**Kick-off: cart-carrying AGV pair**

Our crews run stockrooms in clients' buildings, and most of their day goes on pushing carts. We need a pair of AGVs that take a standing cart by its two ends, lift it clear of the floor and carry it in step. We will build five pairs a year for our own sites.

The cart stays as it is: six wheels, 420 mm wide, 1432 mm long. The end beams' undersides stand 149 mm above the floor, and up to 200 mm on later carts. Each beam has an outer cross member 70 mm deep, then an opening 26 mm long and 250 mm wide. The end castors' sweeps leave 185 mm free between them. A loaded cart weighs up to 100 kg, 50 kg at each end, with its centre of mass up to 600 mm above the floor.

Targets:
- No wider than the cart; at most 650 mm added at each end; at most 850 mm high overall.
- At most 50 kg per vehicle, for two people at a van.
- At least 1 m/s lengthwise; sideways travel and turning on the spot, loaded.
- Dry indoor floors, with 4 mm sills lengthwise and 2 mm joints sideways.
- Four hours per charge.
- Standstill within 0.8 m of detecting an obstacle ahead. A stop on either vehicle stops both. ISO 3691-4 applies.
- Gaps at the lift are closed to fingers or never under 25 mm.
- A dead vehicle can be pushed away and its cart set down with hand tools. One technician changes a battery with the vehicle on its wheels.

We are a small machining and sheet-metal workshop. Five pairs won't carry injection moulds or press tools, and two fitters do all the assembly.

**Design reasoning**

**What the cart asks for**

Each vehicle lifts 50 kg, or 490 N, at a beam 149 mm up. At 41 kg per robot, the loaded train weighs 182 kg. A stop at 1.5 m/s² needs 182 × 1.5 = 273 N at the floor. The 185 mm castor gap limits everything that reaches under the cart.

**Sideways without steering**

Two driven wheels and castors can't move the joined pair sideways. Steered drives can, but they must turn their wheels under load before each change of direction, in step on both robots. I choose four mecanum wheels of 152 mm per robot. They change direction at once, but all four must stay loaded.

**Holding a load behind the rear axle**

The pad's middle lies 215 mm behind the rear axle, so the load's moment there is 490 × 0.215 = 105 N m. To balance it, a 41 kg robot would need its centre of mass 262 mm ahead of that axle, which is beyond the front axle at 260 mm. Counterweight is out. A twin-wheel castor goes under the fork instead.

Fixed rigidly, that castor would lift the rear wheels about 2 mm on a 4 mm sill. So castor and rear axle share a bogie on a cross pin, 135 mm behind the axle. The front axle rocks on a lengthwise pin, up to 3°, and rubber buffers take up its load from 1.4°.

The load stands 80 mm behind the bogie's pin and takes 490 × 80 / 395 = 99 N off the front wheels. I estimate 210 N there empty, so about 110 N remains. The rear wheels then bear 380 N and the castor 420 N, or 310 and 490 N when the castor trails the other way. Across the pair, the driven wheels carry about 910 N. At a rubber friction of 0.64, rollers set at 45° hold 0.45 of that load, or 410 N.

**A drive in 127 mm**

From the robot's middle to the wheel's inner side there is 127 mm. An inline motor with gearhead, brake and encoder, like the lift's at 150 mm, doesn't fit. I use flat 100 W brushless motors with 20:1 gearheads. They give 0.32 × 20 × 0.8 = 5 N m at 150 rpm, which is 1.19 m/s. Eight wheels could push 8 × 5 / 0.076 = 526 N, but the front ones slip first. To use all 410 N of grip, the most heavily laden rear wheels need 190 × 0.45 × 0.076 = 6.5 N m, within the motor's 10 N m peak. The jaw coupling is rated 9 N m against the motor's 5, and 18 N m against that peak.

Each axle is C45 and runs in two 6002 bearings. The milled housing's nose reaches into the wheel, which leaves the wheel's middle plane only 9.5 mm beyond the outer bearing's centre.

**Lifting over the castor**

A scissor lift under the pad would have to fold into the 31 mm between the bogie's top and the lowered fork. The lift therefore stands upright behind the rear axle: a milled mast, two size 15 rails and a 12 × 5 ball screw. The overhung load gives 490 × 0.16 = 78 N m about the screw. Over blocks 80 mm apart that is 980 N, shared by two blocks at each level.

The 60 W motor drives through 5:1 and a 2:1 belt. With 70% efficiency it gives 0.19 × 10 × 2π / 0.005 × 0.7 = 1670 N. Fork and load need about 540 N. The driver limits the push at the pad to 590 N, so an overweight cart is refused while the front wheels still bear 90 N.

The bogie's 800 N bends the mast's foot with 800 × 0.095 = 76 N m, or about 36 MPa at its weakest section.

The pad travels from 125 to 225 mm. The fork is 170 mm wide and bent from 5 mm S235, with two welded ribs and a screwed sheet cover between them. Its toe tops out at 142 mm, passes under the standing beam and rises into the opening. The outer member then lies between toe and lip, so the robot can't pull out from under it.

There is no width for side cheeks. A centre of mass 450 mm above pads 82 mm in half width tips at 82 / 450 = 0.18 g. I carry the cart only 6 mm clear, so its own castors catch it at 6 / 84, or 4.1°. Sideways speed must be held to 0.3 m/s, a limit that isn't in the model yet. A dead stop then raises the centre of mass 4.6 mm, while tipping over the pad's edge takes 7 mm.

**A short, tall body**

With 650 mm per end, the electrics have to stack. An 8 mm 6061 base plate is the datum. The battery stands forward on it, the motor drivers on a shelf above, and the computer on a second shelf.

The load-bearing brackets and blocks are milled 6061, most of them located by dowels. Side panels and shelves are laser-cut 5052, bent where needed. Skirts, nose and deck are printed ABS, with each side split between the wheels to suit the printer. Hood and lid are vacuum-formed over simple male tools, so the sides of both, and the hood's roof, have draft. The side frames are routed from 12 mm sheet.

Wheels, motors, bearings, rails, screw, castor, switchgear, sensors and computer are bought. The three circuit boards are our own.

**One stop for two robots**

Stop button, bumper edge, scanner field and speed monitor go to a safety relay in each robot. A wireless stop module passes its state to the other within 30 ms, with no computer in the path. Both robots ramp down at 1.5 m/s²: 1.19² / 3 = 0.47 m. The wheel brakes are spring-applied.

**Leads, assembly and service**

Leads to both axles and the fork hang in slack loops. No lead but the battery's own crosses its way out.

The fitters build lift and drive modules on the bench, fit the switchgear to the base plate, dowel the lift to it, hang the axles, then add the other electrics and the covers. The ball nut's screws are tightened once the carriage has been run to the top, so the nut centres itself.

For a battery change, the lid, tail tray and left side come off and the pack slides out. A key lifts the wheel brakes, from an outside 24 V supply if need be. A spanner on the screw's top winds the fork down about 30 mm in six turns.

**Check against the brief**

- Volume: met; no piece needs an injection mould or press tool.
- Width: met, 395 of 420 mm. Added length: met, 565 of 650 mm per end, bumper included. Height: met, about 733 of 850 mm with antenna.
- Mass: met, 41 of 50 kg. Van lift: missed, as there are no handles. Handholds for two people must be added to the base plate, within the cart's width; how hands reach them through the covers is to be worked out.
- Load, 50 kg per end: met by calculation, with 590 N of push against 490 N, 490 N on a castor rated 981 N, and 36 MPa in the mast against about 95 MPa for 6061-T6 in fatigue. The wheel loads rest on an estimated mass split and need weighing.
- Cart fit: met. The toe clears the 149 mm beam by 7 mm, and the pad goes 25 mm above a 200 mm beam. For that beam the fork must be raised before docking, or its lip passes underneath. The fork has 7.5 mm each side in the castor gap.
- Speed: met, 1.19 m/s against 1 m/s. Sideways travel and turning: provided, to be tested loaded. Carrying in step: not shown. A radio links the robots, but the control that keeps their wheels and lifts together must be worked out before release.
- Sills: a 4 mm edge asks about 275 N of the worse-loaded castor, against 410 N of grip. Met by calculation, but with only 2 mm left under the cart's own wheels.
- Sideways joints: at 2 mm both castors ask about 340 N of the 410 N of grip. How the wheels' small rollers take the edge is to be tested.
- Four hours: to be tested. The 512 Wh pack allows 128 W, and electronics and lifted brakes take about 80 W of it.
- Stopping: the ramp leaves 0.33 m for reaction; to be tested. A stop on either robot stops both by design.
- ISO 3691-4: missed in personnel detection, the rest to be assessed. The scanner has no stated performance level, and it looks out above 216 mm, so a test body 200 mm high lying on the floor is met only by the bumper edge, which spans just 238 mm of the robot's width. A PL d safety scanner that looks out below 200 mm must replace it, which may cost length. The scanners look outward from the ends and watch neither the cart's flanks nor a robot's way back under the cart, so sideways moves, turns on the spot and docking must run only while an attendant holds down an enabling button. Where that button sits, and how both safety relays read it, is to be worked out. The model below has neither this scanner nor this button yet, nor the handholds, fork skirts and reserve batteries that this list asks for, and they all hold up its release.
- Finger gaps: missed at the pad, which closes on the cart's beam as it takes it up, at the lip, which comes within 7 mm of that beam in docking, and at the toe, which rises 8 mm behind the beam's outer member. Soft skirts along the fork and over its lip must keep fingers off all three; whether they fold within the 7.5 mm beside the castors is to be tested in docking. Fork to bogie is 31 mm on a level floor and about 26 mm at the bogie's 2° stop, where a fork 5 mm lower would leave only 21 mm. The tail tray's front edge is notched to stand 31 mm behind the fork's upright and 3 mm behind its ribs; without the notch it would be 21 mm behind the upright and 17 mm behind the bolt heads. The cover between the ribs closes off bolt heads and lead.
- Dead vehicle: missed with a flat battery, as the wheel brakes then need a 24 V supply from outside. Each robot must carry a small reserve battery for its release key, its size, place and charging to be worked out. Battery change: met by design.

One more weak spot remains: leads with like plugs can be swapped, so they are labelled and tried one by one.

design.py (build123d, millimetres) builds the pieces and their assembly, and ends with product, the parts list, where each made piece names the folder of its shop programs. Its other words: bodies: what moves as one, the first standing still; joins: how the copies of a body hold; joints: a tree, each at 0 in the pose drawn; stops: copies that meet at the end of a range; couples: gears, screws, belts and cables; rolls: how it runs on the floor; cables: drawn only; order: each copy with the way it comes from, and how far; show: about six seconds of the product at work; along: threaded on before the wire is fixed; yearly: how many are made in a year; spec: the ratings, loads, sizes and flows of such a product; drives: what moves each axis; tools: tool points with their payload. Part 1 of 4:

FILE: design.py
"""A pair of cart-carrying AGVs: two like robots on mecanum wheels, each with a fork lift at its rear, and the six-wheel cart that they carry."""

import functools
import math
from collections import defaultdict

from build123d import *


# A robot's own frame: on the floor midway between its axles, x across, y to the rear, z up.
ROBOT_Y, DOCKING_RUN = 1043, 200  # from the middle of the cart, and the run that takes a fork well clear of it
WIDTH, HEIGHT, NOSE_Y, FORK_TIP = 395, 560, -225, 410
WALL, GAP, SHEET, SHEET_R = 3, 0.5, 2, 2  # printed walls, seams, bent aluminium
PITCH = {3: 0.5, 4: 0.7, 5: 0.8, 6: 1.0, 8: 1.25, 12: 1.75}
CLEAR = {3: 3.4, 4: 4.5, 5: 5.5, 6: 6.6, 8: 9}
SUNK = {4: 9, 5: 11.2}  # countersinks for ISO 10642
TAPPING_PILOT, TAPPING_CLEAR, INSERT_HOLE, CLINCH_HOLE, STANDOFF_HOLE = 2.3, 3.2, 5, 5.4, 4.2
PANEL_HOLE = 22.3  # IEC 60947-5-1 mounting hole
DOWEL_D, DOWEL_L, DOWEL_DEPTH = 5, 12, 8  # ISO 2338
TIGHT, SLIP = DOWEL_D - 0.02, DOWEL_D + 0.02  # reamed: a dowel is pressed into one piece and slides into the other

# Wheels and their drives; x is measured from the robot's middle, y and z from the axle
WHEEL_R, AXLE_Y, WHEEL_X = 76, 130, 152
ROLLERS, ROLLER_R, ROLLER_END_R, ROLLER_L, ROLLER_PIN = 10, 12, 9.3, 52, 4
HUB_X, HUB_D = (152, 172), 34
HOUSING_X, HOUSING_HALF, HOUSING_Z = (84, 122), 30, (-32, 34)
HOUSING_NOSE_D, HOUSING_NOSE_X, HOUSING_BORE = 46, 151, 28
HOUSING_SCREW_X, HOUSING_SCREW_Y, TONGUE_W, TONGUE_H = 108, 20, 20, 2.5
JOURNAL, BEARING_D, BEARING_W, BEARING_X = 15, 32, 9, (124, 138)  # 6002: shaft k6, housing M7
RING_GRIP = 0.012  # by which an M7 seat is under its outer ring; shoulders and clips locate the rings
CIRCLIP_GROOVE_D, CIRCLIP_GROOVE_W = 33.7, 1.3  # DIN 472
COUPLING_D, COUPLING_X, COUPLING_HUB, SPIDER_BORE = 25, (87, 121), 11, 8  # jaw coupling size 12
SPIDER_X = (COUPLING_X[0] + COUPLING_HUB, COUPLING_X[1] - COUPLING_HUB)  # jaws and spider, between the hubs
MOTOR_SHAFT_END, STUB_X = SPIDER_X[0] - GAP, SPIDER_X[1] + GAP  # each shaft ends inside its hub
STUB_D, COLLAR_D, COLLAR_W, AXLE_END = 12, 19, 2, 171.5
WHEEL_KEY, STUB_KEY, MOTOR_KEY = (5, 16, 161.5, 4.5), (4, 10, 116.5, 3.5), (4, 10, 92, 3.5)  # DIN 6885 A: width, length, place, and the keyway's floor over the axis
HUB_KEYWAY_TOP, HUB_SCREW = STUB_D / 2 + 1.8, (MOTOR_KEY[2], 0, COUPLING_D / 2)  # DIN 6885 keyway in the coupling's hubs, and the set screw's hole over the gearmotor's key
END_WASHER_D, END_WASHER_T, LOCK_WASHER_T = 24, 3, 1.8
GEARHEAD_PILOT, GEARHEAD_FLANGE, GEARHEAD_PCD, MOTOR_LEAD_X, BRAKE_LEAD_X, ENCODER_X = 40, 8, 70, 37, 17, (2, 10)

# Chassis
BASE_Z, BASE_HALF, BASE_Y, BASE_EAR = (165, 173), 165, (-199, 165), (92, 225)
BEAM_Z = (110, 130)
BUFFER_X, BUFFER_D, BUFFER_H, BUFFER_STUD, BUFFER_WASHER_T = 108, 25, 30, 10, 2  # they take up the rocker's load before its swing ends
PIVOT_Z, PIVOT_D, BUSH_D, BUSH_L, ROCK = 120, 10, 12, 12, 3
HANGER_T, HANGER_Y, HANGER_SCREW_X = 12, 31.3, 20
POST, POST_X, POST_Y = 20, 140, (-136, 145)
SHELF_Z, SHELF_HALF, SHELF_Y = (332, 335), 164, (-143, 160)
PILLAR_D, PILLAR_H, PILLAR_X, PILLAR_Y = 10, 75, 116, (-98, 66)
UPPER_Z = (SHELF_Z[1] + PILLAR_H, SHELF_Z[1] + PILLAR_H + SHEET)
RISER, FRONT_RISER, REAR_RISER, SHELF_RISER, NECK_WAY = (112, 27), (52, -135), (120, 112), (133, 35), (64, 189)  # cable ways, all clear of the battery's way out
WAYS = {RISER: (22, 26, 8), FRONT_RISER: (40, 16, 8), REAR_RISER: (36, 30, 8), SHELF_RISER: (26, 54, 8), NECK_WAY: (36, 20, 10)}  # their windows and corners
STAY_X, STAY_T, STAY_SCREW_Y = 90, 10, (-184, -170)  # behind the bumper

# Bogie: the rear axle and the support castor share a frame that pitches under the fork
BOGIE_Y, BOGIE_Z, BOGIE_SWING, BOGIE_STOP_Y, BOGIE_STOP_HOLE = 265, 60, 2, 207, 14
BOGIE_TOP, BOGIE_FOOT = 85, 35  # a finger's thickness, 25 mm, below the lowered fork even at the bogie's stop
ARM_X, ARM_T, ARM_SCREW_Z = 64, 12, (44, 76)
HORN_TOP, HORN_BACK, HORN_SCREW_Z = 135, 191, 127  # each arm's horn ribs the mast's foot, up to the rails
CHEEK_T, CHEEK_HEAD, CHEEK_SCREW_Y, CHEEK_PLAY = 10, 20, 19, 1.3
CHEEK_X = ARM_X + ARM_T / 2 + CHEEK_PLAY + CHEEK_T / 2
CASTOR_Y, CASTOR_R, CASTOR_TRAIL, CASTOR_H, CASTOR_STEM, CASTOR_WHEEL_X, CASTOR_WHEEL_W = 370, 31.5, 20, 72, 12, 18, 19
CASTOR_PLATE_W, CASTOR_PLATE_T, CASTOR_SCREW_Y = 50, 12, 17

# Lift; what moves is drawn at its lowest
LIFT_LOW, STROKE, LIFT_POSE = 125, 100, 25
PAYLOAD = 50
FORK_W, FORK_Y, FORK_T, FORK_ENTRY, PAD_T = 170, 210, 5, 90, 4
TINE_Z, LIP_Y, LIP_H = LIFT_LOW - PAD_T, FORK_TIP - FORK_ENTRY, 56
RIB_X, RIB_H, RIB_BACK, RIB_PLAY = 38, (60, 40), 243, 3  # heights at knee and lip; above the knee, which stays 25 mm below the tail tray, the ribs run up beside the bolts to the fork's top
TOE_H, PAD_Y, PAD_L, FORK_TOP = 17, 345, 40, 322  # the toe stands so far over the pad
CARRY = 6  # counted from where the lift's current stops rising, as the cart's last wheel leaves the floor, so that all flex is taken up first; the cart's own wheels keep it from tipping
FORK_BOLT_X, FORK_BOLT_Z, FORK_LEAD_Z = 20, (230, 277), 253
FORK_COVER_X, FORK_COVER_Y, FORK_COVER_Z = RIB_X - FORK_T / 2 - 0.2, 224, (188, FORK_TOP)  # its half width, front edge and height; it spans the tail tray's edge at every height of the fork
MAST_Y, MAST_HALF, MAST_Z, MAST_SLOT, MAST_SLOT_Z, MAST_SHOULDER = (165, 175), 88, (BOGIE_FOOT, 422), 24, 262, 160
MAST_TOP_SCREW_X, GUSSET_X, GUSSET_T, GUSSET_Y, GUSSET_TOP = (34, 72), 80, 10, 100, 320
GUSSET_SCREW_Y, GUSSET_SCREW_Z = (112, 150), (200, 300)
HEAD_DOWEL_X, FOOT_DOWEL_X, NUT_DOWEL_X = 53, 29, 37
RAIL_X, RAIL_W, RAIL_H, RAIL_Y, RAIL_Z, RAIL_PITCH = 55, 15, 12.5, 174, (143, 403), 60  # size 15 profile rail
RAIL_SCREW_Z = [RAIL_Z[0] + 10 + RAIL_PITCH * k for k in range(5)]
BLOCK_W, BLOCK_L, BLOCK_HOLES, BLOCK_Z = 34, 57, 26, (180, 260)
CARRIAGE_Y, CARRIAGE_HALF, CARRIAGE_Z = (198, FORK_Y), 76, (150, 290)
CARRIAGE_STEP_Y, CARRIAGE_STEP_Z, SEAT_DEPTHS = 205, 218, (2.5, 5)  # below the step the shield runs between carriage and fork
SHIELD_Y, SHIELD_Z, SHIELD_SCREW, SHIELD_TAB_SCREW = (CARRIAGE_STEP_Y + FORK_Y) / 2, (214, 312), (16, 195), (101, sum(BASE_Z) / 2)
SCREW_Y, SCREW_D, LEAD, NUT_D, NUT_PCD, NUT_PLAY = 185, 12, 5, 24, 32, 0.5
NUT_PLATE_Z, NUT_PLATE_SCREW = (CARRIAGE_Z[1], CARRIAGE_Z[1] + 12), (55, 204)
STOP_AT, TOP_STOP_AT, STOP_D, STOP_H = (28, 196), (33, 196), 16, 20
FOOT_Z, FOOT_SCREW_X, HEAD_Z, BLOCKS_BACK = (114, CARRIAGE_Z[0] - STOP_H), 16, (MAST_Z[1], MAST_Z[1] + 20), 208
FOOT_BEARING_D, FOOT_BEARING_W, FOOT_SCREW_SEAT = 16, 5, 3  # 688
THRUST_D, THRUST_W, MOTOR_PLATE_T, MOTOR_PLATE_SCREW = 26, 16, 5, (22, 200)  # 7000 pair
LIFT_MOTOR_Y, LIFT_MOTOR_SQUARE, LIFT_MOTOR_PILOT, TENSION = 115, 31, 22, 4
PULLEY_Z, BELT_Z, PULLEY_D = 452, (461, 470), (18.3, 37.4)  # HTD 3M, 20 and 40 teeth
GUARD, GUARD_Y, GUARD_WALL, GUARD_SCREW = (58, 118, 28), 151, 1.6, (35, 150)
WINDING_HEX, WINDING_L, WINDING_HOLE = 6, 9, 12  # on the screw's top, for a socket spanner
LIMIT_X, LIMITS = 31, ((156, 197), (397, 189))  # height and tip of the limit sensors: they switch some 5 mm before the stops, across a gap of 1 mm
CLIP_H, FORK_CLIP_Z, CARRIAGE_CLIP, MAST_CLIP = 13, 205, (-18, 273), (-43, 315)  # the clips of the fork's lead; the carriage's holds it off the ball screw

# Skin
HALF, SKIRT_Z, NOSE_HALF = 183, (15, 135), 100
SKIRT_ROWS = [(15, 178, -219, 232, 56), (32, 182, -224, 235, 58), (75, 183, NOSE_Y, 236, 58), (112, 183, -221, 235, 54), (135, 182, -209, 232, 42)]  # z, half width, front, back, front corner
SKIRT_BACK_R, SKIRT_LEDGE = 16, (170, -194, 222)
ARCH_R, ARCH_X, CAP_R, CAP_SEAT_X, CAP_RIM_X, CAP_SCREW_R = 88, 140, 62, 189, 193, 22
ARCH_BLENDS, ARCH_ROOM_X = (8, 20), 124  # the two radii that round each arch's shoulder, and where the wheel's room begins
ARCH_RELIEF_X, ARCH_RELIEF_W = 175, 100  # behind deck and side frame the front arches are open over the rocking wheels
LUG_D, LUG_Z, SIDE_LUG, REAR_LUG, NOSE_LUG, NOSE_LAP = 14, 127, (157, 26), (108, 217), (70, -184), (NOSE_HALF - 14, -212, 21)
BUMPER_HALF, BUMPER_Z, BUMPER_Y, BUMPER_SCREW_X, BUMPER_GAP = 119, (43, 83), (-238, NOSE_Y + WALL), 72, 4  # it stands in a recess, with a gap all round
DECK_TOP, DECK_PLAN, DECK_RIM, DECK_BOSS = 210, (182, -205, -30, 14, 4), 5.5, (110, -174)
MARKER_X, MARKER_Z, MARKER_LED = (141, 172), (136, 162), (148, -180, 155)
NECK_Y, NECK_HALF, NECK_WING, NECK_SCREW_Z, BULKHEAD_TOP = -148, 156, 12, (190, 300), 470
FRAME_X, FRAME_Y, SILL_TOP, RAIL_BAND, BODY_BACK, TAIL_Y = (171, HALF), (-140, -120), 177, (316, 340), 232, 281
FRAME_BEVEL = 4
FRAME_SCREWS = [(-128, 250), (-105, 323), (50, 323), (205, 323), (-50, 172), (50, 172), (212, 172)]  # y, z
PANEL_SCREW_X, PANEL_SCREW_Y, PANEL_TAB_X, PANEL_BACK_X, ACCESS_HOLE = 156, (-100, 120), 156, BASE_EAR[0], 9
TAIL_LAMP, RANGE_SENSOR, INNER_PORT, OUTER_PORT, TAIL_SCREW = (145, 151), (118, 200), (112, 255), (148, 255), (125, 301)  # x, z
BREAKER, BREAKER_BUSH, BREAKER_STUD, JACK_BUSH = (19, 51, 43), 12, 12, 8
REFLECTOR, REFLECTOR_AT, REFLECTOR_SEAT = (28, 26, 3.5), (211, 156), 2  # at the sill's rear end
HOOD_Z, HOOD_CORNER, HOOD_EDGE, SEAM_Y, HOOD_DRAFT = 264, 30, 14, -104, 1.5  # sides and roof open toward the rear, to leave the forming tool
HOOD_ROWS = [(255, 184, -206, -40, 14, 4), (340, 183, -216, -42, 18, 6), (430, 179, -217, -45, 20, 12), (515, 173, -211, -50, 20, 19), (HEIGHT, 168, -205, -55, 20, 22)]  # z, half width, front, back, and their bows
HOOD_SCREW_X, HOOD_SCREW_Z = 148, (358, 445)
LID_HALF, LID_TOP, LID_SIDE_LEAN, LID_BACK_LEAN, LID_CORNER, LID_EDGE = 178, 512, 3.3, 5, 14, 8
LID_SCREW_X, LID_SCREW_UP = 125, 12
VENT_Z, VENT_PITCH, VENT_L, VENT_W = 397, 18, 206, 8
FACE_HALF, FACE_Z, FACE_R, FACE_T, FACE_FLANGE, LAP, BOND = 80, 355, 20, 2.4, 6, 10, 0.15
GRILLE_Z, GRILLE_PITCH, GRILLE_L, GRILLE_W, GRILLE_RIB_X, GRILLE_RIB_W = 388, 16, 102, 8, 22, 3
CAMERA_R, CAMERA_Y, CAMERA_Z, CAMERA_TAIL, LENS_D, CAMERA_SCREW, CAMERA_BEVEL_Y = 23, -191, (527, 555), (-126, 522), 20, (12, -137), -208
STOP_BUTTON, TOWER, ANTENNA = (-112, -137), (112, -137), (137, -124)
RESET, RESET_D = (-140, -120), 16  # flush in the roof behind the stop button, a robot's length from the cart
TOWER_D, TOWER_TIER, TOWER_FOOT, ANTENNA_H = 30, 27, 4, 175
RADIO_Y, RADIO_Z, RADIO_T, RADIO_SCREW_Y, RADIO_PORT_Y, RADIO_PORT_D = (-95, 75), (181, 222), 14, (-85, 65), 22, 18

# Electrics
SCANNER_Y, SCANNER_W, SCANNER_PLATE_T, SCANNER_PLATE_SCREW_X = -174, 50, 8, 34
BATTERY_HALF, BATTERY_Y, BATTERY_H, TRAY_LIP, TRAY_SCREW, STRAP_W, STRAP_SCREW_X = 112, (-118, 8), 125, 25, (120, -95), 24, 130
BATTERY_MID, BATTERY_Z = sum(BATTERY_Y) / 2, BASE_Z[1] + SHEET
DIN_Y, DIN_HALF, DIN_SCREW_X, PLUG_AT = 56, 116, 108, (146, 70)  # IEC 60715 rail, 35 x 7.5
DRIVER, DRIVER_X, DRIVER_Y, LIFT_DRIVER = (80, 52, 27), 62, (-62, -4), (-62, 54)
POWER_BOARD, POWER_BOARD_AT, IO_BOARD, IO_BOARD_AT, BOARD_T, BOARD_INSET, STANDOFF_L = (110, 56), (48, 56), (110, 90), (64, -20), 1.6, 4, 10
BOARD_CORNER, POWER_IN, OUTLET_PITCH = 2, (0, 19), 15  # terminals, from the board's middle
POWER_SHUNT, *POWER_OUT = [(OUTLET_PITCH * (k - 2.5), -20) for k in range(6)]
BRAKE_BOARD, BRAKE_BOARD_AT, BRAKE_ROW = (110, 34), (48, -107), 11.5  # the drivers plug into its rear row and their brakes into its front row
BRAKE_CHANNELS = {driver: OUTLET_PITCH * (k - 2.5) for k, driver in enumerate((1, 3, 4, 2, 0))}  # x for each of DRIVERS
BRAKE_PORTS = {"supply": (37, -BRAKE_ROW), "safety": (37, BRAKE_ROW), "key": (49.5, 0)}
MONITOR, MONITOR_AT, MONITOR_PITCH = (90, 32, 24), (-60, -107), 16
IO_PORTS = {"right marker": (-38, -38), "left marker": (-26, -38), "scanner": (-6, -38), "fan": (11, -38), "tower": (31, -38),
            "cart": (-38, 38), "low limit": (-25, 38), "high limit": (-12, 38), "right range": (1, 38), "right tail": (13, 38), "left range": (25, 38), "left tail": (37, 38),
            "supply": (48, 22), "safety": (48, 6), "bus": (48, -14), "computer": (-48, 20), "serial": (-48, 0)}
COMPUTER, COMPUTER_AT, COMPUTER_HOLES, IMU_AT = (112, 116, 50), (-58, -25), 90, (40, 52)
SHUNT, SHUNT_AT, PRECHARGE, PRECHARGE_AT, STOP_RADIO, STOP_RADIO_AT = (41, 94, 35), (-143, 87), (25, 38, 12), (-58, 128), (90, 34, 22), (60, -88)
FAN, FAN_Z, FAN_HOLES, SPEAKER_Z, SPEAKER_HOLES = 80, 420, 71.5, 305, 56

# The cart and its load
CART_HALF, CART_END, CART_BEAM_Y, CART_BEAM_Z, CART_DECK_END, CART_DECK_Z = 210, 716, 600, (LIFT_LOW + LIFT_POSE, 195), 660, (216, 284)
CART_POST, CART_TUBE, CART_RUNGS, CART_TRACK, CART_CASTOR_Y = (195, 688), 25.4, (319, 464, 636, 853, 1068, 1284), 166, 650
CART_TOP = 1520
CART_MEMBERS, CART_PLATE_X = (70, 20), 125  # each end is two cross members between the castors' plates
CARTON = (330, 545, 317)

PX, NX, PY, NY, UP, DOWN = (1, 0, 0), (-1, 0, 0), (0, 1, 0), (0, -1, 0), (0, 0, 1), (0, 0, -1)
SIDES = (1, -1)
ON_TOP, BELOW = (Align.CENTER, Align.CENTER, Align.MIN), (Align.CENTER, Align.CENTER, Align.MAX)
CUT = Mode.SUBTRACT


# ---------------------------------------------------------------- features


def span(middle, size):
    return (middle - size / 2, middle + size / 2)


def both(half):
    return (-half, half)


def mirrored(half_outline):
    """An outline that is symmetric about its second axis, from its right half."""
    return [*half_outline, *[(-u, *rest) for u, *rest in reversed(half_outline)]]


def seats(points, out):
    """Places whose z stands out of a face."""
    return [Plane(p, z_dir=out).location for p in points]


def block(x, y, z, mode=Mode.ADD):
    with Locations((sum(x) / 2, sum(y) / 2, sum(z) / 2)):
        Box(abs(x[1] - x[0]), abs(y[1] - y[0]), abs(z[1] - z[0]), mode=mode)


def bosses(points, out, d, height, mode=Mode.ADD):
    with Locations(*seats(points, out)):
        Cylinder(d / 2, height, align=ON_TOP, mode=mode)


def holes(points, out, d, depth, lead=0):
    """Holes into a face, with a lead-in chamfer or countersink of that depth."""
    with Locations(*seats(points, out)):
        Cylinder(d / 2, depth, align=BELOW, mode=CUT)
        if lead:
            Cone(d / 2, d / 2 + lead, lead, align=BELOW, mode=CUT)


def tapped(points, out, m, depth):
    """Blind tapped holes, drilled three pitches deeper than the thread."""
    holes(points, out, m, depth)
    holes(points, out, m - PITCH[m], depth + 3 * PITCH[m])


def keyway(width, length, x, floor):
    return window(Plane.XY.offset(floor), (x, 0), length, width, width)


def countersunk(points, out, m, depth):
    holes(points, out, CLEAR[m], depth, (SUNK[m] - CLEAR[m]) / 2)


def turn(profile, axis=Axis.Z, mode=Mode.ADD):
    """Revolves a profile of (radius, place along the axis) about Z or X."""
    points = [(r, 0, s) if axis == Axis.Z else (s, 0, r) for r, s in profile]
    revolve(Face(Wire.make_polygon(points)), axis, mode=mode)


def sleeve(d, bore, length, edge=0.3):
    r, b = d / 2, bore / 2
    turn([(b + edge, 0), (r - edge, 0), (r, edge), (r, length - edge), (r - edge, length), (b + edge, length), (b, length - edge), (b, edge)])


def rear_face(y):
    """An upright plane across the robot, with x and z as they are; it extrudes forward."""
    return Plane.XZ.offset(-y)


def shape(plane, corners, r=0):
    """A sketch through corners (u, v) or (u, v, radius)."""
    with BuildSketch() as sketch:
        Polygon(*[c[:2] for c in corners], align=None)
        for c in corners:
            if radius := c[2] if len(c) > 2 else r:
                fillet(sketch.vertices().sort_by_distance((c[0], c[1], 0))[0], radius)
    face = sketch.sketch.face()
    return plane * (face if face.normal_at().Z > 0 else -face)


def window(plane, at, w, h, r):
    with BuildSketch(plane) as sketch:
        with Locations(at):
            SlotOverall(max(w, h), min(w, h), rotation=90 * (h > w)) if 2 * r >= min(w, h) else RectangleRounded(w, h, r)
    return sketch.sketch


def bent(plane, line, t, r):
    """The section of a bent sheet, from the corners of its middle line."""
    points = [Vector(*p) for p in line]
    ways = [(b - a).normalized() for a, b in zip(points, points[1:])]
    sides = []
    for side in SIDES:
        normals = [Vector(-w.Y, w.X) * side for w in ways]
        corners = [points[0] + normals[0] * t / 2]
        radii = [0]
        for k in range(1, len(points) - 1):
            corners.append(points[k] + (normals[k - 1] + normals[k]) * (t / 2 / (1 + normals[k - 1].dot(normals[k]))))
            radii.append(r if ways[k - 1].cross(ways[k]).Z * side > 0 else r + t)
        sides.append([(c.X, c.Y, radius) for c, radius in zip([*corners, points[-1] + normals[-1] * t / 2], [*radii, 0])])
    return shape(plane, sides[0] + sides[1][::-1])


def handed(part):
    return mirror(part, Plane.YZ)


# ---------------------------------------------------------------- hole patterns that two pieces share

AXLES = (-AXLE_Y, AXLE_Y)
GEARHEAD_HOLES = [(s * GEARHEAD_PCD / 2 * math.sqrt(0.5), t * GEARHEAD_PCD / 2 * math.sqrt(0.5)) for s in SIDES for t in SIDES]
CHEEK_HOLES = [(s * CHEEK_X, t * CHEEK_SCREW_Y) for s in SIDES for t in SIDES]
HANGER_HOLES = [(s * HANGER_SCREW_X, -AXLE_Y + t * (HANGER_Y + HANGER_T / 2)) for s in SIDES for t in SIDES]
HANGER_DOWELS = [(0, -AXLE_Y + t * (HANGER_Y + HANGER_T / 2)) for t in SIDES]
GUSSET_DOWELS = [(s * GUSSET_X, sum(GUSSET_SCREW_Y) / 2) for s in SIDES]
POST_HOLES = [(s * POST_X, y) for y in POST_Y for s in SIDES]
PILLAR_HOLES = [(s * PILLAR_X, y) for y in PILLAR_Y for s in SIDES]
TRAY_HOLES = [(s * TRAY_SCREW[0], TRAY_SCREW[1]) for s in SIDES]
SHUNT_SCREWS, PRECHARGE_SCREWS = ([(0, s * (size[1] / 2 - 4.5)) for s in SIDES] for size in (SHUNT, PRECHARGE))
STOP_RADIO_SCREWS, MONITOR_SCREWS = ([(s * (size[0] / 2 - 7), 0) for s in SIDES] for size in (STOP_RADIO, MONITOR))
PLUG_SCREWS = [(s * 9.5, 20) for s in SIDES]  # in the robot's half, so that the battery's half pulls out
PLUG_HOLES = [(PLUG_AT[0] + x, PLUG_AT[1] + y) for x, y in PLUG_SCREWS]
STAY_HOLES = [(s * STAY_X, y) for y in STAY_SCREW_Y for s in SIDES]
DRIVERS = [(s * DRIVER_X, y) for y in DRIVER_Y for s in SIDES] + [LIFT_DRIVER]
DRIVER_HOLES = [(s * (DRIVER[0] / 2 - 4), s * (DRIVER[1] / 2 - 4)) for s in SIDES]
COMPUTER_SCREWS = [(s * COMPUTER_HOLES / 2, s * COMPUTER_HOLES / 2) for s in SIDES]
IMU_HOLES = [(s * 17, 0) for s in SIDES]
SCANNER_HOLES = [(s * 20, s * 20) for s in SIDES]
FAN_SCREWS, FAN_FRONT = [(s * FAN_HOLES / 2, FAN_Z + t * FAN_HOLES / 2) for s in SIDES for t in SIDES], NECK_Y - 25
SPEAKER_SCREWS = [(s * SPEAKER_HOLES / 2, SPEAKER_Z) for s in SIDES]
BLOCK_SCREWS = [(s * BLOCK_HOLES / 2, t * BLOCK_HOLES / 2) for s in SIDES for t in SIDES]
NUT_HOLES = [(s * NUT_PCD / 2 * math.cos(math.radians(30)), t * NUT_PCD / 4) for s in SIDES for t in SIDES]
LIFT_MOTOR_HOLES = [(s * LIFT_MOTOR_SQUARE / 2, t * LIFT_MOTOR_SQUARE / 2) for s in SIDES for t in SIDES]
MAST_TOP_HOLES = [(s * x, sum(MAST_Y) / 2) for x in MAST_TOP_SCREW_X for s in SIDES]
ARM_HOLES = [(s * ARM_X, z) for z in ARM_SCREW_Z for s in SIDES]
CASTOR_PLATE_Z, CASTOR_PLATE_HALF = CASTOR_H + CASTOR_PLATE_T / 2, CHEEK_X - CHEEK_T / 2
CASTOR_PLATE_HOLES = [(CASTOR_Y + t * CASTOR_SCREW_Y, CASTOR_PLATE_Z) for t in SIDES]
FORK_HOLES = [(s * FORK_BOLT_X, z) for z in FORK_BOLT_Z for s in SIDES]
FORK_COVER_HOLES = [(232, z) for z in (200, 310)]  # y, z
HOOD_HOLES = [(s * HOOD_SCREW_X, z) for z in HOOD_SCREW_Z for s in SIDES]
CAP_HOLES = [(CAP_SCREW_R * math.sin(math.radians(a)), CAP_SCREW_R * math.cos(math.radians(a))) for a in (0, 120, 240)]
LID_BACK = Plane((0, TAIL_Y, RAIL_BAND[1]), x_dir=NX, z_dir=Vector(PY).rotate(Axis.X, LID_BACK_LEAN))  # the lid's rear face, y up its slope
ROOF = Plane((0, HOOD_ROWS[-1][3], HEIGHT), x_dir=PX, z_dir=Vector(UP).rotate(Axis.X, HOOD_DRAFT))


def on_roof(at, above=0):
    return ROOF.from_local_coords((at[0], at[1] - ROOF.origin.Y, above))


def board_holes(size, at=(0, 0)):
    """One at each corner; the slim brake board has a fifth in its middle, against the push on its sockets."""
    return [(at[0] + s * (size[0] / 2 - BOARD_INSET), at[1] + t * (size[1] / 2 - BOARD_INSET)) for s in SIDES for t in SIDES] + [at] * (size == BRAKE_BOARD)


def level(points, z, at=(0, 0)):
    return [(at[0] + x, at[1] + y, z) for x, y in points]


def upright(points, y):
    return [(x, y, z) for x, z in points]


def sideways(points, x):
    return [(x, y, z) for y, z in points]


def pair(x, other):
    return [(s * x, other) for s in SIDES]


# ---------------------------------------------------------------- running gear


def make_drive_housing():
    """Carries the axle on two bearings and the gearmotor on a pilot."""
    x0, x1 = HOUSING_X
    top = HOUSING_Z[1]
    with BuildPart() as part:
        block(HOUSING_X, both(HOUSING_HALF), HOUSING_Z)
        block(HOUSING_X, both(TONGUE_W / 2 - 0.03), (top, top + TONGUE_H))
        bosses([(x1, 0, 0)], PX, HOUSING_NOSE_D, HOUSING_NOSE_X - x1)
        holes([(HOUSING_NOSE_X, 0, 0)], PX, HOUSING_BORE, HOUSING_NOSE_X - x0)
        holes([(HOUSING_NOSE_X, 0, 0)], PX, BEARING_D - RING_GRIP, HOUSING_NOSE_X - BEARING_X[0], lead=0.8)
        bosses([(BEARING_X[1] + BEARING_W, 0, 0)], PX, CIRCLIP_GROOVE_D, CIRCLIP_GROOVE_W, CUT)
        holes([(x0, 0, 0)], NX, GEARHEAD_PILOT, 3, lead=0.5)
        tapped([(x0, y, z) for y, z in GEARHEAD_HOLES], NX, 4, 10)
        tapped([(HOUSING_SCREW_X, s * HOUSING_SCREW_Y, top) for s in SIDES], UP, 6, 13)
    return part.part


def make_axle():
    r, stub, collar = JOURNAL / 2, STUB_D / 2, BEARING_X[0] - COLLAR_W
    with BuildPart() as part:
        turn([(0, STUB_X), (stub - 0.5, STUB_X), (stub, STUB_X + 0.5), (stub, collar), (COLLAR_D / 2, collar), (COLLAR_D / 2, BEARING_X[0]),
              (r, BEARING_X[0]), (r, AXLE_END - 0.8), (r - 0.8, AXLE_END), (0, AXLE_END)], Axis.X)
        for key in (WHEEL_KEY, STUB_KEY):
            extrude(keyway(*key), key[0], mode=CUT)
        tapped([(AXLE_END, 0, 0)], PX, 6, 14.5)
    return part.part


def make_bearing_spacer():
    with BuildPart() as part:
        sleeve(COLLAR_D, JOURNAL + 0.2, BEARING_X[1] - BEARING_X[0] - BEARING_W)
    return part.part


def make_outer_spacer():
    """Between the outer rings, so that the press's force doesn't pass through the balls."""
    with BuildPart() as part:
        sleeve(BEARING_D - 0.2, HOUSING_BORE, BEARING_X[1] - BEARING_X[0] - BEARING_W)
    return part.part


def make_wheel_ring():
    """Sets the wheel off the outer bearing."""
    with BuildPart() as part:
        sleeve(COLLAR_D, JOURNAL + 0.2, HUB_X[0] - BEARING_X[1] - BEARING_W)
    return part.part


def make_end_washer():
    with BuildPart() as part:
        sleeve(END_WASHER_D, CLEAR[6], END_WASHER_T)
    return part.part


def make_axle_beam():
    """Ties two drives together. In front it rocks on the pivot."""
    z0, z1 = BEAM_Z
    end = HOUSING_X[1]
    with BuildPart() as part:
        extrude(window(Plane.XY.offset(z0), (0, 0), 2 * end, 2 * HOUSING_HALF, 4), z1 - z0)
        for s in SIDES:
            extrude(window(Plane.XY.offset(z0), (s * end, 0), 2 * (end - HOUSING_X[0] + 6), TONGUE_W, 5), TONGUE_H + 0.5, mode=CUT)
            extrude(window(Plane.XY.offset(z1), (s * 39, 0), 50, 44, 7), -14, mode=CUT)
        holes([(s * HOUSING_SCREW_X, t * HOUSING_SCREW_Y, z1) for s in SIDES for t in SIDES], UP, CLEAR[6], z1 - z0)
        tapped(level(CHEEK_HOLES, z1), UP, 5, 11.5)
        holes(level(pair(CHEEK_X, 0), z1), UP, TIGHT, DOWEL_DEPTH)
        tapped(level(pair(BUFFER_X, 0), z1), UP, 6, 10)
        holes([(0, HOUSING_HALF, PIVOT_Z)], PY, BUSH_D, 2 * HOUSING_HALF, lead=0.5)
    return part.part


def make_pivot_hanger():
    h = BASE_Z[0] - PIVOT_Z
    with BuildPart() as part:
        extrude(shape(rear_face(HANGER_T / 2), mirrored([(12, -12, 8), (28, h - 20, 8), (28, h)])), HANGER_T)
        holes([(0, HANGER_T / 2, 0)], PY, PIVOT_D, HANGER_T, lead=0.5)
        tapped(level(pair(HANGER_SCREW_X, 0), h), UP, 5, 13.5)
        holes([(0, 0, h)], UP, TIGHT, DOWEL_DEPTH)
    return part.part


PIVOT_GRIP = 2 * (HANGER_Y + HANGER_T) + 0.6


def make_pivot_pin():
    """Its groove takes a DIN 6799 size 8 clip."""
    r, end = PIVOT_D / 2 - 0.02, PIVOT_GRIP + 4
    with BuildPart() as part:
        turn([(0, -3), (7, -3), (7.5, -2.5), (7.5, 0), (r, 0), (r, PIVOT_GRIP), (4, PIVOT_GRIP), (4, PIVOT_GRIP + 1.1), (r, PIVOT_GRIP + 1.1), (r, end - 0.8), (r - 0.8, end), (0, end)])
    return part.part


def make_bogie_arm():
    """Reaches back from the mast's foot to the bogie's pivot."""
    y0, y1, waist, face = MAST_Y[1], BOGIE_Y + 16, BOGIE_STOP_Y + 24, ARM_T / 2
    horn = [(FORK_Y - 6, BOGIE_TOP, 8), (HORN_BACK, HORN_SCREW_Z - 10, 8), (HORN_BACK, HORN_TOP, 2), (y0, HORN_TOP)]
    with BuildPart() as part:
        extrude(shape(Plane.YZ.offset(-face), [(y0, BOGIE_FOOT), (waist, BOGIE_FOOT, 20), (y1, BOGIE_Z - 15, 12), (y1, BOGIE_Z + 15, 12), (waist, BOGIE_TOP, 20), *horn]), ARM_T)
        holes([(0, y0, HORN_SCREW_Z)], NY, CLEAR[5], HORN_BACK - y0)
        holes([(face, BOGIE_Y, BOGIE_Z)], PX, BUSH_D, ARM_T, lead=0.5)
        holes([(face, BOGIE_STOP_Y, BOGIE_Z)], PX, BOGIE_STOP_HOLE, ARM_T)
        tapped([(0, y0, z) for z in ARM_SCREW_Z], NY, 6, 16.5)
        holes([(0, y0, BOGIE_Z)], NY, SLIP, DOWEL_DEPTH)
    return part.part


def make_bogie_cheek():
    """Stands on the rear axle beam, passes beside the mast's foot, and ends at the castor's plate."""
    seat, face, back = BEAM_Z[1], CHEEK_T / 2, CASTOR_Y + CASTOR_PLATE_W / 2
    top, front, throat = seat + CHEEK_HEAD, AXLE_Y - HOUSING_HALF + 2, AXLE_Y + HOUSING_HALF + 7
    outline = [(front, seat), (throat, seat, 7), (throat, BOGIE_TOP, 12), (BOGIE_STOP_Y - 16, BOGIE_Z - 16, 12), (BOGIE_Y + 14, BOGIE_Z - 16, 20), (back, CASTOR_H - 4, 4), (back, BOGIE_TOP, 3),
               (FORK_Y - 8, BOGIE_TOP, 12), (MAST_Y[1] + 1, top, 12), (front, top, 3)]
    with BuildPart() as part:
        extrude(shape(Plane.YZ.offset(-face), outline), CHEEK_T)
        holes([(face, y, BOGIE_Z) for y in (BOGIE_Y, BOGIE_STOP_Y)], PX, PIVOT_D, CHEEK_T, lead=0.5)
        holes(sideways(CASTOR_PLATE_HOLES, face), PX, CLEAR[5], CHEEK_T)
        holes([(face, CASTOR_Y, CASTOR_PLATE_Z)], PX, SLIP, CHEEK_T)
        holes([(0, AXLE_Y + t * CHEEK_SCREW_Y, seat) for t in SIDES], DOWN, CLEAR[5], CHEEK_HEAD)
        holes([(0, AXLE_Y, seat)], DOWN, SLIP, DOWEL_DEPTH)
    return part.part


def make_castor_plate():
    """Ties the bogie's cheeks together over the castor."""
    with BuildPart() as part:
        extrude(window(Plane.XY.offset(CASTOR_H), (0, CASTOR_Y), 2 * CASTOR_PLATE_HALF, CASTOR_PLATE_W, 2), CASTOR_PLATE_T)
        holes([(0, CASTOR_Y, CASTOR_H)], DOWN, CASTOR_STEM, CASTOR_PLATE_T)
        for s in SIDES:
            tapped(sideways(CASTOR_PLATE_HOLES, s * CASTOR_PLATE_HALF), (s, 0, 0), 5, 11.5)
            holes([(s * CASTOR_PLATE_HALF, CASTOR_Y, CASTOR_PLATE_Z)], (s, 0, 0), TIGHT, DOWEL_DEPTH)
    return part.part


BOGIE_PIN_GRIP = CHEEK_X + CHEEK_T / 2 + 0.3  # from its middle


def make_bogie_pin():
    """One is the bogie's pivot and one its stop."""
    r, grip, end = PIVOT_D / 2 - 0.02, BOGIE_PIN_GRIP, BOGIE_PIN_GRIP + 4
    half = [(r, grip), (4, grip), (4, grip + 1.1), (r, grip + 1.1), (r, end - 0.8), (r - 0.8, end), (0, end)]
    with BuildPart() as part:
        turn([*[(radius, -x) for radius, x in reversed(half)], *half], Axis.X)
    return part.part


def make_bumper_stay():
    """Stands half a millimetre behind the nose, and takes a knock on the bumper into the base plate."""
    top, front, back, foot = BASE_Z[0], STAY_SCREW_Y[0] - 7, STAY_SCREW_Y[1] + 7, BUMPER_Y[1] + WALL + GAP
    low, high = BUMPER_Z[0] + 3, BUMPER_Z[1] - 1
    with BuildPart() as part:
        extrude(shape(Plane.YZ.offset(-STAY_T / 2), [(back, top), (front, top), (front, 122, 8), (foot, high, 4), (foot, low, 3), (foot + 15, low, 6), (back, 130, 8)]), STAY_T)
        tapped([(0, y, top) for y in STAY_SCREW_Y], UP, 5, 13.5)
    return part.part


def make_base_plate():
    """The datum for every module. Its rear notch stands a seam's width clear of shield and mast, so that the gussets' dowels alone place the lift."""
    z0, z1 = BASE_Z
    t, top = z1 - z0, Plane.XY.offset(z1)
    ear_x, ear_y = BASE_EAR
    with BuildPart() as part:
        extrude(shape(top, mirrored([(45, BASE_Y[0]), (140, -187), (BASE_HALF, -162), (BASE_HALF, ear_y), (ear_x + GAP, ear_y), (ear_x + GAP, BASE_Y[1] - GAP)]), 3), -t)
        for s in SIDES:
            for x, y in (RISER, FRONT_RISER):
                extrude(window(top, (s * x, y), *WAYS[x, y]), -t, mode=CUT)
            extrude(window(top, (s * 128, 190), 26, 26, 8), -t, mode=CUT)
        extrude(window(top, (0, 125), 84, 50, 10), -t, mode=CUT)
        extrude(window(top, (0, -36), 140, 70, 10), -t, mode=CUT)
        countersunk(level(HANGER_HOLES, z1), UP, 5, t)
        holes(level(HANGER_DOWELS, z1), UP, SLIP, t)
        holes(level(GUSSET_DOWELS, z1), UP, TIGHT, t)
        countersunk(level(POST_HOLES, z0), DOWN, 5, t)
        holes(level([p for y in GUSSET_SCREW_Y for p in pair(GUSSET_X, y)] + STAY_HOLES, z1), UP, CLEAR[5], t)
        holes(level(pair(*DECK_BOSS) + pair(PANEL_TAB_X, 0), z1), UP, CLEAR[4], t)
        covers = pair(*SIDE_LUG) + pair(SIDE_LUG[0], -SIDE_LUG[1]) + pair(*REAR_LUG) + pair(*NOSE_LUG)
        holes(level(covers + TRAY_HOLES + pair(SCANNER_PLATE_SCREW_X, SCANNER_Y) + pair(DIN_SCREW_X, DIN_Y) + pair(STRAP_SCREW_X, BATTERY_MID), z1), UP, 4, t)
        holes(level(SHUNT_SCREWS, z1, SHUNT_AT) + level(PRECHARGE_SCREWS, z1, PRECHARGE_AT), UP, 4, t)
        holes(level(PLUG_HOLES, z1), UP, 3, t)
        tapped(upright(pair(*SHIELD_TAB_SCREW), ear_y), PY, 4, 7.5)
    return part.part


# ---------------------------------------------------------------- lift


def make_lift_mast():
    """The lift's back plate."""
    y0, y1 = MAST_Y
    t, rear, foot = y1 - y0, rear_face(y1), ARM_X + ARM_T / 2
    with BuildPart() as part:
        extrude(shape(rear, mirrored([(foot, MAST_Z[0], 2), (foot, MAST_SHOULDER, 8), (MAST_HALF, BASE_Z[1], 4), (MAST_HALF, MAST_Z[1]), (MAST_SLOT, MAST_Z[1]), (MAST_SLOT, MAST_SLOT_Z, 12)])), t)
        extrude(window(rear, (0, 208), 2 * MAST_SLOT, 64, 12), t, mode=CUT)
        for s in SIDES:
            extrude(window(rear, (s * (RAIL_X + 0.5), sum(RAIL_Z) / 2), RAIL_W + 1, RAIL_Z[1] - RAIL_Z[0] + 12, 5), y1 - RAIL_Y, mode=CUT)
        holes(upright([p for z in RAIL_SCREW_Z for p in pair(RAIL_X, z)], y1), PY, 4, t)
        holes(upright([p for z in GUSSET_SCREW_Z for p in pair(GUSSET_X, z)] + pair(FOOT_SCREW_X, sum(FOOT_Z) / 2), y1), PY, CLEAR[5], t)
        holes(upright(pair(FOOT_SCREW_X, sum(FOOT_Z) / 2), y0), NY, 10.5, FOOT_SCREW_SEAT)  # the rear axle beam swings close to these heads
        holes(upright(ARM_HOLES, y1), PY, CLEAR[6], t)
        holes(upright(pair(ARM_X, HORN_SCREW_Z), y1), PY, 5, t)
        holes(upright(pair(ARM_X, BOGIE_Z) + pair(FOOT_DOWEL_X, sum(FOOT_Z) / 2), y1), PY, TIGHT, t)
        holes(level(pair(HEAD_DOWEL_X, sum(MAST_Y) / 2), MAST_Z[1]), UP, TIGHT, DOWEL_DEPTH)
        holes([(LIMIT_X, y1, z) for z, _ in LIMITS], PY, 8, t)  # M8 x 1
        tapped(level(MAST_TOP_HOLES, MAST_Z[1]), UP, 5, 11.5)
    return part.part


def make_mast_gusset():
    y1, z0 = MAST_Y[0], BASE_Z[1]
    with BuildPart() as part:
        extrude(shape(Plane.YZ.offset(-GUSSET_T / 2), [(GUSSET_Y, z0), (y1, z0), (y1, GUSSET_TOP), (y1 - 22, GUSSET_TOP, 6), (GUSSET_Y, z0 + 24, 6)]), GUSSET_T)
        tapped([(0, y, z0) for y in GUSSET_SCREW_Y], DOWN, 5, 13.5)
        holes([(0, GUSSET_DOWELS[0][1], z0)], DOWN, SLIP, DOWEL_DEPTH)
        tapped([(0, y1, z) for z in GUSSET_SCREW_Z], PY, 5, 11.5)
    return part.part


def make_screw_head_block():
    """The ball screw hangs from its pair of angular-contact bearings."""
    z0, z1 = HEAD_Z
    with BuildPart() as part:
        extrude(shape(Plane.XY.offset(z0), mirrored([(80, MAST_Y[0] - 1), (80, MAST_Y[1] + 4), (40, BLOCKS_BACK)]), 3), z1 - z0)
        holes([(0, SCREW_Y, z1)], UP, THRUST_D - 4, z1 - z0)
        holes([(0, SCREW_Y, z1)], UP, THRUST_D, THRUST_W, lead=0.5)
        holes(level(MAST_TOP_HOLES, z1), UP, CLEAR[5], z1 - z0)
        holes(level(pair(HEAD_DOWEL_X, sum(MAST_Y) / 2), z1), UP, SLIP, z1 - z0)
        tapped(level(pair(*MOTOR_PLATE_SCREW), z1), UP, 4, 8.5)
        tapped(level(pair(*TOP_STOP_AT), z0), DOWN, 4, 7.5)
    return part.part


def make_screw_foot_block():
    """Steadies the screw's lower end in a 688 bearing."""
    z0, z1 = FOOT_Z
    with BuildPart() as part:
        extrude(shape(Plane.XY.offset(z0), mirrored([(37, MAST_Y[1]), (37, SHIELD_Y - SHEET / 2 - SHEET_R, 5)])), z1 - z0)
        holes([(0, SCREW_Y, z1)], UP, 13, z1 - z0)
        holes([(0, SCREW_Y, z1)], UP, FOOT_BEARING_D - RING_GRIP, FOOT_BEARING_W, lead=0.4)
        tapped(level(pair(*STOP_AT), z1), UP, 4, 7.5)
        tapped(level(pair(*SHIELD_SCREW), z0), DOWN, 4, 7.5)
        tapped(upright(pair(FOOT_SCREW_X, (z0 + z1) / 2), MAST_Y[1]), NY, 5, 11.5)
        holes(upright(pair(FOOT_DOWEL_X, (z0 + z1) / 2), MAST_Y[1]), NY, SLIP, DOWEL_DEPTH)
    return part.part

def make_lift_motor_plate():
    """Keeps the thrust bearings in."""
    top = Plane.XY.offset(HEAD_Z[1] + MOTOR_PLATE_T)
    z = top.origin.Z
    with BuildPart() as part:
        extrude(shape(top, mirrored([(29, LIFT_MOTOR_Y - 26), (46, MAST_Y[0] - 6), (46, MAST_Y[1] + 12), (32, BLOCKS_BACK + 1)]), 5), -MOTOR_PLATE_T)
        holes([(0, SCREW_Y, z)], UP, THRUST_D - 3, MOTOR_PLATE_T)
        holes(level(MAST_TOP_HOLES[:2], z), UP, CLEAR[5], MOTOR_PLATE_T)
        holes(level(pair(*MOTOR_PLATE_SCREW), z), UP, CLEAR[4], MOTOR_PLATE_T)
        holes(level(pair(*GUARD_SCREW), z), UP, 3, MOTOR_PLATE_T)
        extrude(window(top, (0, LIFT_MOTOR_Y), LIFT_MOTOR_PILOT + 0.4, LIFT_MOTOR_PILOT + TENSION, 13), -MOTOR_PLATE_T, mode=CUT)
        for x, y in LIFT_MOTOR_HOLES:
            extrude(window(top, (x, LIFT_MOTOR_Y + y), CLEAR[4], CLEAR[4] + TENSION, 3), -MOTOR_PLATE_T, mode=CUT)
    return part.part


def make_belt_guard():
    (width, length, height), foot = GUARD, Plane.XY.offset(HEAD_Z[1] + MOTOR_PLATE_T)
    with BuildPart() as part:
        extrude(window(foot, (0, GUARD_Y), width, length, 6), height)
        extrude(window(foot, (0, GUARD_SCREW[1]), 2 * GUARD_SCREW[0] + 10, 12, 4), 3)
        extrude(window(foot, (0, GUARD_Y), width - 2 * GUARD_WALL, length - 2 * GUARD_WALL, 6 - GUARD_WALL), height - GUARD_WALL, mode=CUT)
        holes(level(pair(*GUARD_SCREW), foot.origin.Z), DOWN, CLEAR[3], 3)
        holes([(0, SCREW_Y, foot.origin.Z + height)], UP, WINDING_HOLE, GUARD_WALL)
    return part.part


def block_screws(z):
    return [(s * RAIL_X + x, z + dz) for s in SIDES for x, dz in BLOCK_SCREWS]


def make_carriage():
    y0, y1 = CARRIAGE_Y
    t, rear = y1 - y0, rear_face(y1)
    with BuildPart() as part:
        extrude(window(rear, (0, sum(CARRIAGE_Z) / 2), 2 * CARRIAGE_HALF, CARRIAGE_Z[1] - CARRIAGE_Z[0], 5), t)
        block(both(CARRIAGE_HALF), (CARRIAGE_STEP_Y, y1), (CARRIAGE_Z[0], CARRIAGE_STEP_Z), CUT)
        extrude(window(rear, (0, FORK_LEAD_Z), 48, 20, 7), t, mode=CUT)
        for z, face, depth in zip(BLOCK_Z, (CARRIAGE_STEP_Y, y1), SEAT_DEPTHS):
            holes(upright(block_screws(z), face), PY, CLEAR[4], t)
            holes(upright(block_screws(z), face), PY, 8, depth)
        holes(upright(FORK_HOLES, y1), PY, 8, t)
        tapped(level(pair(*NUT_PLATE_SCREW), CARRIAGE_Z[1]), UP, 6, 14.5)
        holes(level(pair(NUT_DOWEL_X, NUT_PLATE_SCREW[1]), CARRIAGE_Z[1]), UP, TIGHT, DOWEL_DEPTH)
    return part.part


def make_nut_plate():
    """Hangs the carriage from the ball nut, which centres itself on the screw in its wide seat: its four screws are tightened once the carriage has been run to the top."""
    z0, z1 = NUT_PLATE_Z
    with BuildPart() as part:
        extrude(shape(Plane.XY.offset(z0), mirrored([(22, SCREW_Y - 16, 4), (22, SCREW_Y + 5, 7), (64, SCREW_Y + 5, 4), (64, FORK_Y, 4)])), z1 - z0)
        holes([(0, SCREW_Y, z1)], UP, NUT_D + NUT_PLAY, z1 - z0, lead=0.5)
        holes(level(NUT_HOLES, z1, (0, SCREW_Y)), UP, 4, z1 - z0)
        holes(level(pair(*NUT_PLATE_SCREW), z1), UP, CLEAR[6], z1 - z0)
        holes(level(pair(NUT_DOWEL_X, NUT_PLATE_SCREW[1]), z1), UP, SLIP, z1 - z0)
    return part.part


def make_fork():
    """Its toe passes under the standing cart and rises behind the outer cross member, which then lies between toe and lip."""
    mid = FORK_T / 2
    line = [(FORK_Y + mid, FORK_TOP), (FORK_Y + mid, TINE_Z - mid), (FORK_TIP - mid, TINE_Z - mid), (FORK_TIP - mid, LIFT_LOW + TOE_H)]
    with BuildPart() as part:
        extrude(bent(Plane.YZ, line, FORK_T, FORK_T + 1), FORK_W / 2, both=True)
        fillet(part.edges().filter_by(Axis.Y).filter_by_position(Axis.Z, LIFT_LOW + TOE_H, FORK_TOP), 5)
        holes(upright(FORK_HOLES, FORK_Y + FORK_T), PY, CLEAR[8], FORK_T)
        extrude(window(Plane.XY.offset(TINE_Z), (0, 274), 48, 54, 12), -FORK_T, mode=CUT)
        extrude(window(rear_face(FORK_Y + FORK_T), (-4, FORK_LEAD_Z), 20, 10, 5), FORK_T, mode=CUT)  # way for the cart sensor's lead
    return part.part


def make_fork_rib():
    """Carries the fork's moment round the heel and up past all four bolts."""
    y0, y1 = FORK_Y + FORK_T, LIP_Y - FORK_T
    outline = [(y0 + 10, TINE_Z), (y1, TINE_Z), (y1, TINE_Z + RIB_H[1]), (RIB_BACK, TINE_Z + RIB_H[0], 30), (RIB_BACK, FORK_TOP, 3), (y0, FORK_TOP), (y0, TINE_Z + 10)]
    with BuildPart() as part:
        extrude(shape(Plane.YZ.offset(-FORK_T / 2), outline), FORK_T)
        holes(sideways(FORK_COVER_HOLES, FORK_T / 2), PX, CLEAR[4], FORK_T)
    return part.part


CART_SENSOR_Z = TINE_Z + 41  # it faces the cart's end beam with the fork down as well as with the cart on it


def make_fork_lip():
    """Meets the cart's end beam even with the fork down, and holds the cart sensor."""
    with BuildPart() as part:
        extrude(shape(rear_face(LIP_Y), mirrored([(FORK_W / 2, TINE_Z), (FORK_W / 2, TINE_Z + LIP_H, 8)])), FORK_T)
        holes([(0, LIP_Y, CART_SENSOR_Z)], PY, 8, FORK_T)  # M8 x 1
    return part.part


def make_fork_cover():
    """Lies flush between the ribs, over bolt heads and lead, so that no finger is caught there at the tail tray's edge. Its sides spring out to the ribs as the screws are tightened."""
    x, y, (low, high) = FORK_COVER_X - SHEET / 2, RIB_BACK - SHEET / 2, FORK_COVER_Z
    with BuildPart() as part:
        extrude(bent(Plane.XY.offset(low), mirrored([(x, FORK_COVER_Y), (x, y)]), SHEET, SHEET_R), high - low)
        holes(sideways(FORK_COVER_HOLES, FORK_COVER_X), PX, CLINCH_HOLE, 2 * FORK_COVER_X)
    return part.part


def make_fork_pad():
    with BuildPart() as part:
        extrude(window(Plane.XY, (0, 0), FORK_W - 6, PAD_L, 6), PAD_T)
    return part.part


def make_lift_shield():
    """The smooth trough that the fork runs in: it shuts off carriage, screw and stops when the fork is up, and leaves no gap that takes a finger."""
    x, back, foot, bend = BASE_EAR[0] - SHEET / 2, BASE_EAR[1] + SHEET / 2, FOOT_Z[0] - SHEET / 2, FOOT_Z[0] + SHEET_R
    (sill, top), (tab_x, tab_z) = SHIELD_Z, SHIELD_TAB_SCREW
    with BuildPart() as part:
        extrude(bent(Plane.XY.offset(bend), mirrored([(x, BASE_EAR[1] - SHEET_R), (x, SHIELD_Y)]), SHEET, SHEET_R), top - bend)
        extrude(bent(Plane.YZ, [(SHIELD_Y, bend + 5), (SHIELD_Y, foot), (SHIELD_SCREW[1] - 7, foot)], SHEET, SHEET_R), 30, both=True)
        for s in SIDES:
            extrude(bent(Plane.XY.offset(tab_z), [(s * x, back - 8), (s * x, back), (s * (tab_x + 7), back)], SHEET, SHEET_R), 10, both=True)
        extrude(window(rear_face(SHIELD_Y + SHEET / 2), (0, top), 2 * CARRIAGE_HALF + 6, 2 * (top - sill), 3), SHEET, mode=CUT)
        holes(level(pair(*SHIELD_SCREW), FOOT_Z[0]), UP, CLEAR[4], SHEET)
        holes(upright(pair(*SHIELD_TAB_SCREW), BASE_EAR[1]), NY, CLEAR[4], SHEET)
    return part.part


# ---------------------------------------------------------------- frame and shelves


def post_section():
    """20 x 20 slot profile with 6 mm slots and a core for M5."""
    h = POST / 2
    slot = [(h, -3), (h - 1.8, -3), (h - 1.8, -5.5), (h - 3.2, -5.5), (h - 6, -2.7), (h - 6, 2.7), (h - 3.2, 5.5), (h - 1.8, 5.5), (h - 1.8, 3), (h, 3), (h, h - 1), (h - 1, h)]
    return [p for q in ((1, 0), (0, 1), (-1, 0), (0, -1)) for p in [(u * q[0] - v * q[1], u * q[1] + v * q[0]) for u, v in slot]]


POST_L, POST_CORE, POST_THREAD = SHELF_Z[0] - BASE_Z[1], 4.2, 15


def make_post():
    with BuildPart() as part:
        extrude(shape(Plane.XY, post_section()), POST_L)
        holes([(0, 0, POST_L)], UP, POST_CORE, POST_L)
        holes([(0, 0, POST_L)], UP, 5, POST_THREAD)
        holes([(0, 0, 0)], DOWN, 5, POST_THREAD)
    return part.part


def make_driver_shelf():
    """Spreads the drivers' heat and ties the posts together."""
    z0, z1 = SHELF_Z
    t, top = z1 - z0, Plane.XY.offset(z1)
    notch = FRONT_RISER[0] - 22, FRONT_RISER[0] + 22
    outline = [(notch[0], SHELF_Y[0]), (notch[0], SHELF_Y[0] + 17), (notch[1], SHELF_Y[0] + 17), (notch[1], SHELF_Y[0]), (154, SHELF_Y[0]), (SHELF_HALF, SHELF_Y[0] + 10), (SHELF_HALF, SHELF_Y[1]), (62, SHELF_Y[1]), (62, LIFT_MOTOR_Y - 27)]
    with BuildPart() as part:
        extrude(shape(top, mirrored(outline), 4), -t)
        for s in SIDES:
            for x, y in (SHELF_RISER, REAR_RISER):
                extrude(window(top, (s * x, y), *WAYS[x, y]), -t, mode=CUT)
        holes(level(POST_HOLES, z1), UP, CLEAR[5], t)
        holes(level(PILLAR_HOLES, z1), UP, CLEAR[4], t)
        holes(level([p for y in PANEL_SCREW_Y for p in pair(PANEL_SCREW_X, y)], z1), UP, CLINCH_HOLE, t)
        holes(level(pair(PANEL_TAB_X, 0) + pair(STRAP_SCREW_X, BATTERY_MID), z1), UP, ACCESS_HOLE, t)  # over the screws of the side panels and the battery's strap
        holes([p for at in DRIVERS for p in level(DRIVER_HOLES, z1, at)], UP, 3, t)
        holes(level(MONITOR_SCREWS, z1, MONITOR_AT), UP, CLEAR[3], t)
        holes(level(board_holes(POWER_BOARD, POWER_BOARD_AT) + board_holes(BRAKE_BOARD, BRAKE_BOARD_AT), z1), UP, STANDOFF_HOLE, t)
    return part.part


def make_computer_shelf():
    z = UPPER_Z[1]
    with BuildPart() as part:
        extrude(window(Plane.XY.offset(z), (0, sum(PILLAR_Y) / 2), 2 * PILLAR_X + 18, PILLAR_Y[1] - PILLAR_Y[0] + 18, 8), -SHEET)
        holes(level(PILLAR_HOLES, z), UP, CLEAR[4], SHEET)
        holes(level(COMPUTER_SCREWS, z, COMPUTER_AT) + level(IMU_HOLES, z, IMU_AT) + level(STOP_RADIO_SCREWS, z, STOP_RADIO_AT), UP, CLEAR[3], SHEET)
        holes(level(board_holes(IO_BOARD, IO_BOARD_AT), z), UP, STANDOFF_HOLE, SHEET)
    return part.part


def make_shelf_pillar():
    r = PILLAR_D / 2
    with BuildPart() as part:
        turn([(0, 0), (r - 0.4, 0), (r, 0.4), (r, PILLAR_H - 0.4), (r - 0.4, PILLAR_H), (0, PILLAR_H)])
        tapped([(0, 0, PILLAR_H)], UP, 4, 10)
        tapped([(0, 0, 0)], DOWN, 4, 10)
    return part.part


def make_bulkhead():
    """The back wall of the scanner's slot; higher up it carries the hood, the fan and the speaker."""
    y, rear = NECK_Y + SHEET / 2, rear_face(NECK_Y + SHEET)
    with BuildPart() as part:
        extrude(bent(Plane.XY.offset(BASE_Z[1]), [(-NECK_HALF - NECK_WING, y + NECK_WING), (-NECK_HALF, y), (NECK_HALF, y), (NECK_HALF + NECK_WING, y + NECK_WING)], SHEET, SHEET_R), SHELF_Z[0] - 2 - BASE_Z[1])
        extrude(shape(rear, mirrored([(NECK_HALF - 3, SHELF_Z[0] - 4), (NECK_HALF - 3, SHELF_Z[1] + 4), (NECK_HALF + 2, SHELF_Z[1] + 9), (NECK_HALF + 2, BULKHEAD_TOP - 14, 4), (NECK_HALF - 20, BULKHEAD_TOP, 4)])), SHEET)
        for s in SIDES:
            extrude(window(rear, (s * 93, 400), 76, 100, 10), SHEET, mode=CUT)
            extrude(window(rear, (s * NECK_WAY[0], NECK_WAY[1]), *WAYS[NECK_WAY]), SHEET, mode=CUT)
        face = NECK_Y + SHEET
        for z in range(-33, 34, 11):  # the fan's outlet, too narrow for a finger
            extrude(window(rear, (0, FAN_Z + z), round(2 * math.sqrt((FAN / 2 - 2) ** 2 - z * z)), 7, 7), SHEET, mode=CUT)
        holes(upright([p for z in NECK_SCREW_Z for p in pair(POST_X, z)], face), PY, CLEAR[5], SHEET)
        holes(upright(HOOD_HOLES + FAN_SCREWS, face), PY, CLEAR[4], SHEET)
        holes(upright(SPEAKER_SCREWS, face), PY, CLEAR[3], SHEET)
    return part.part
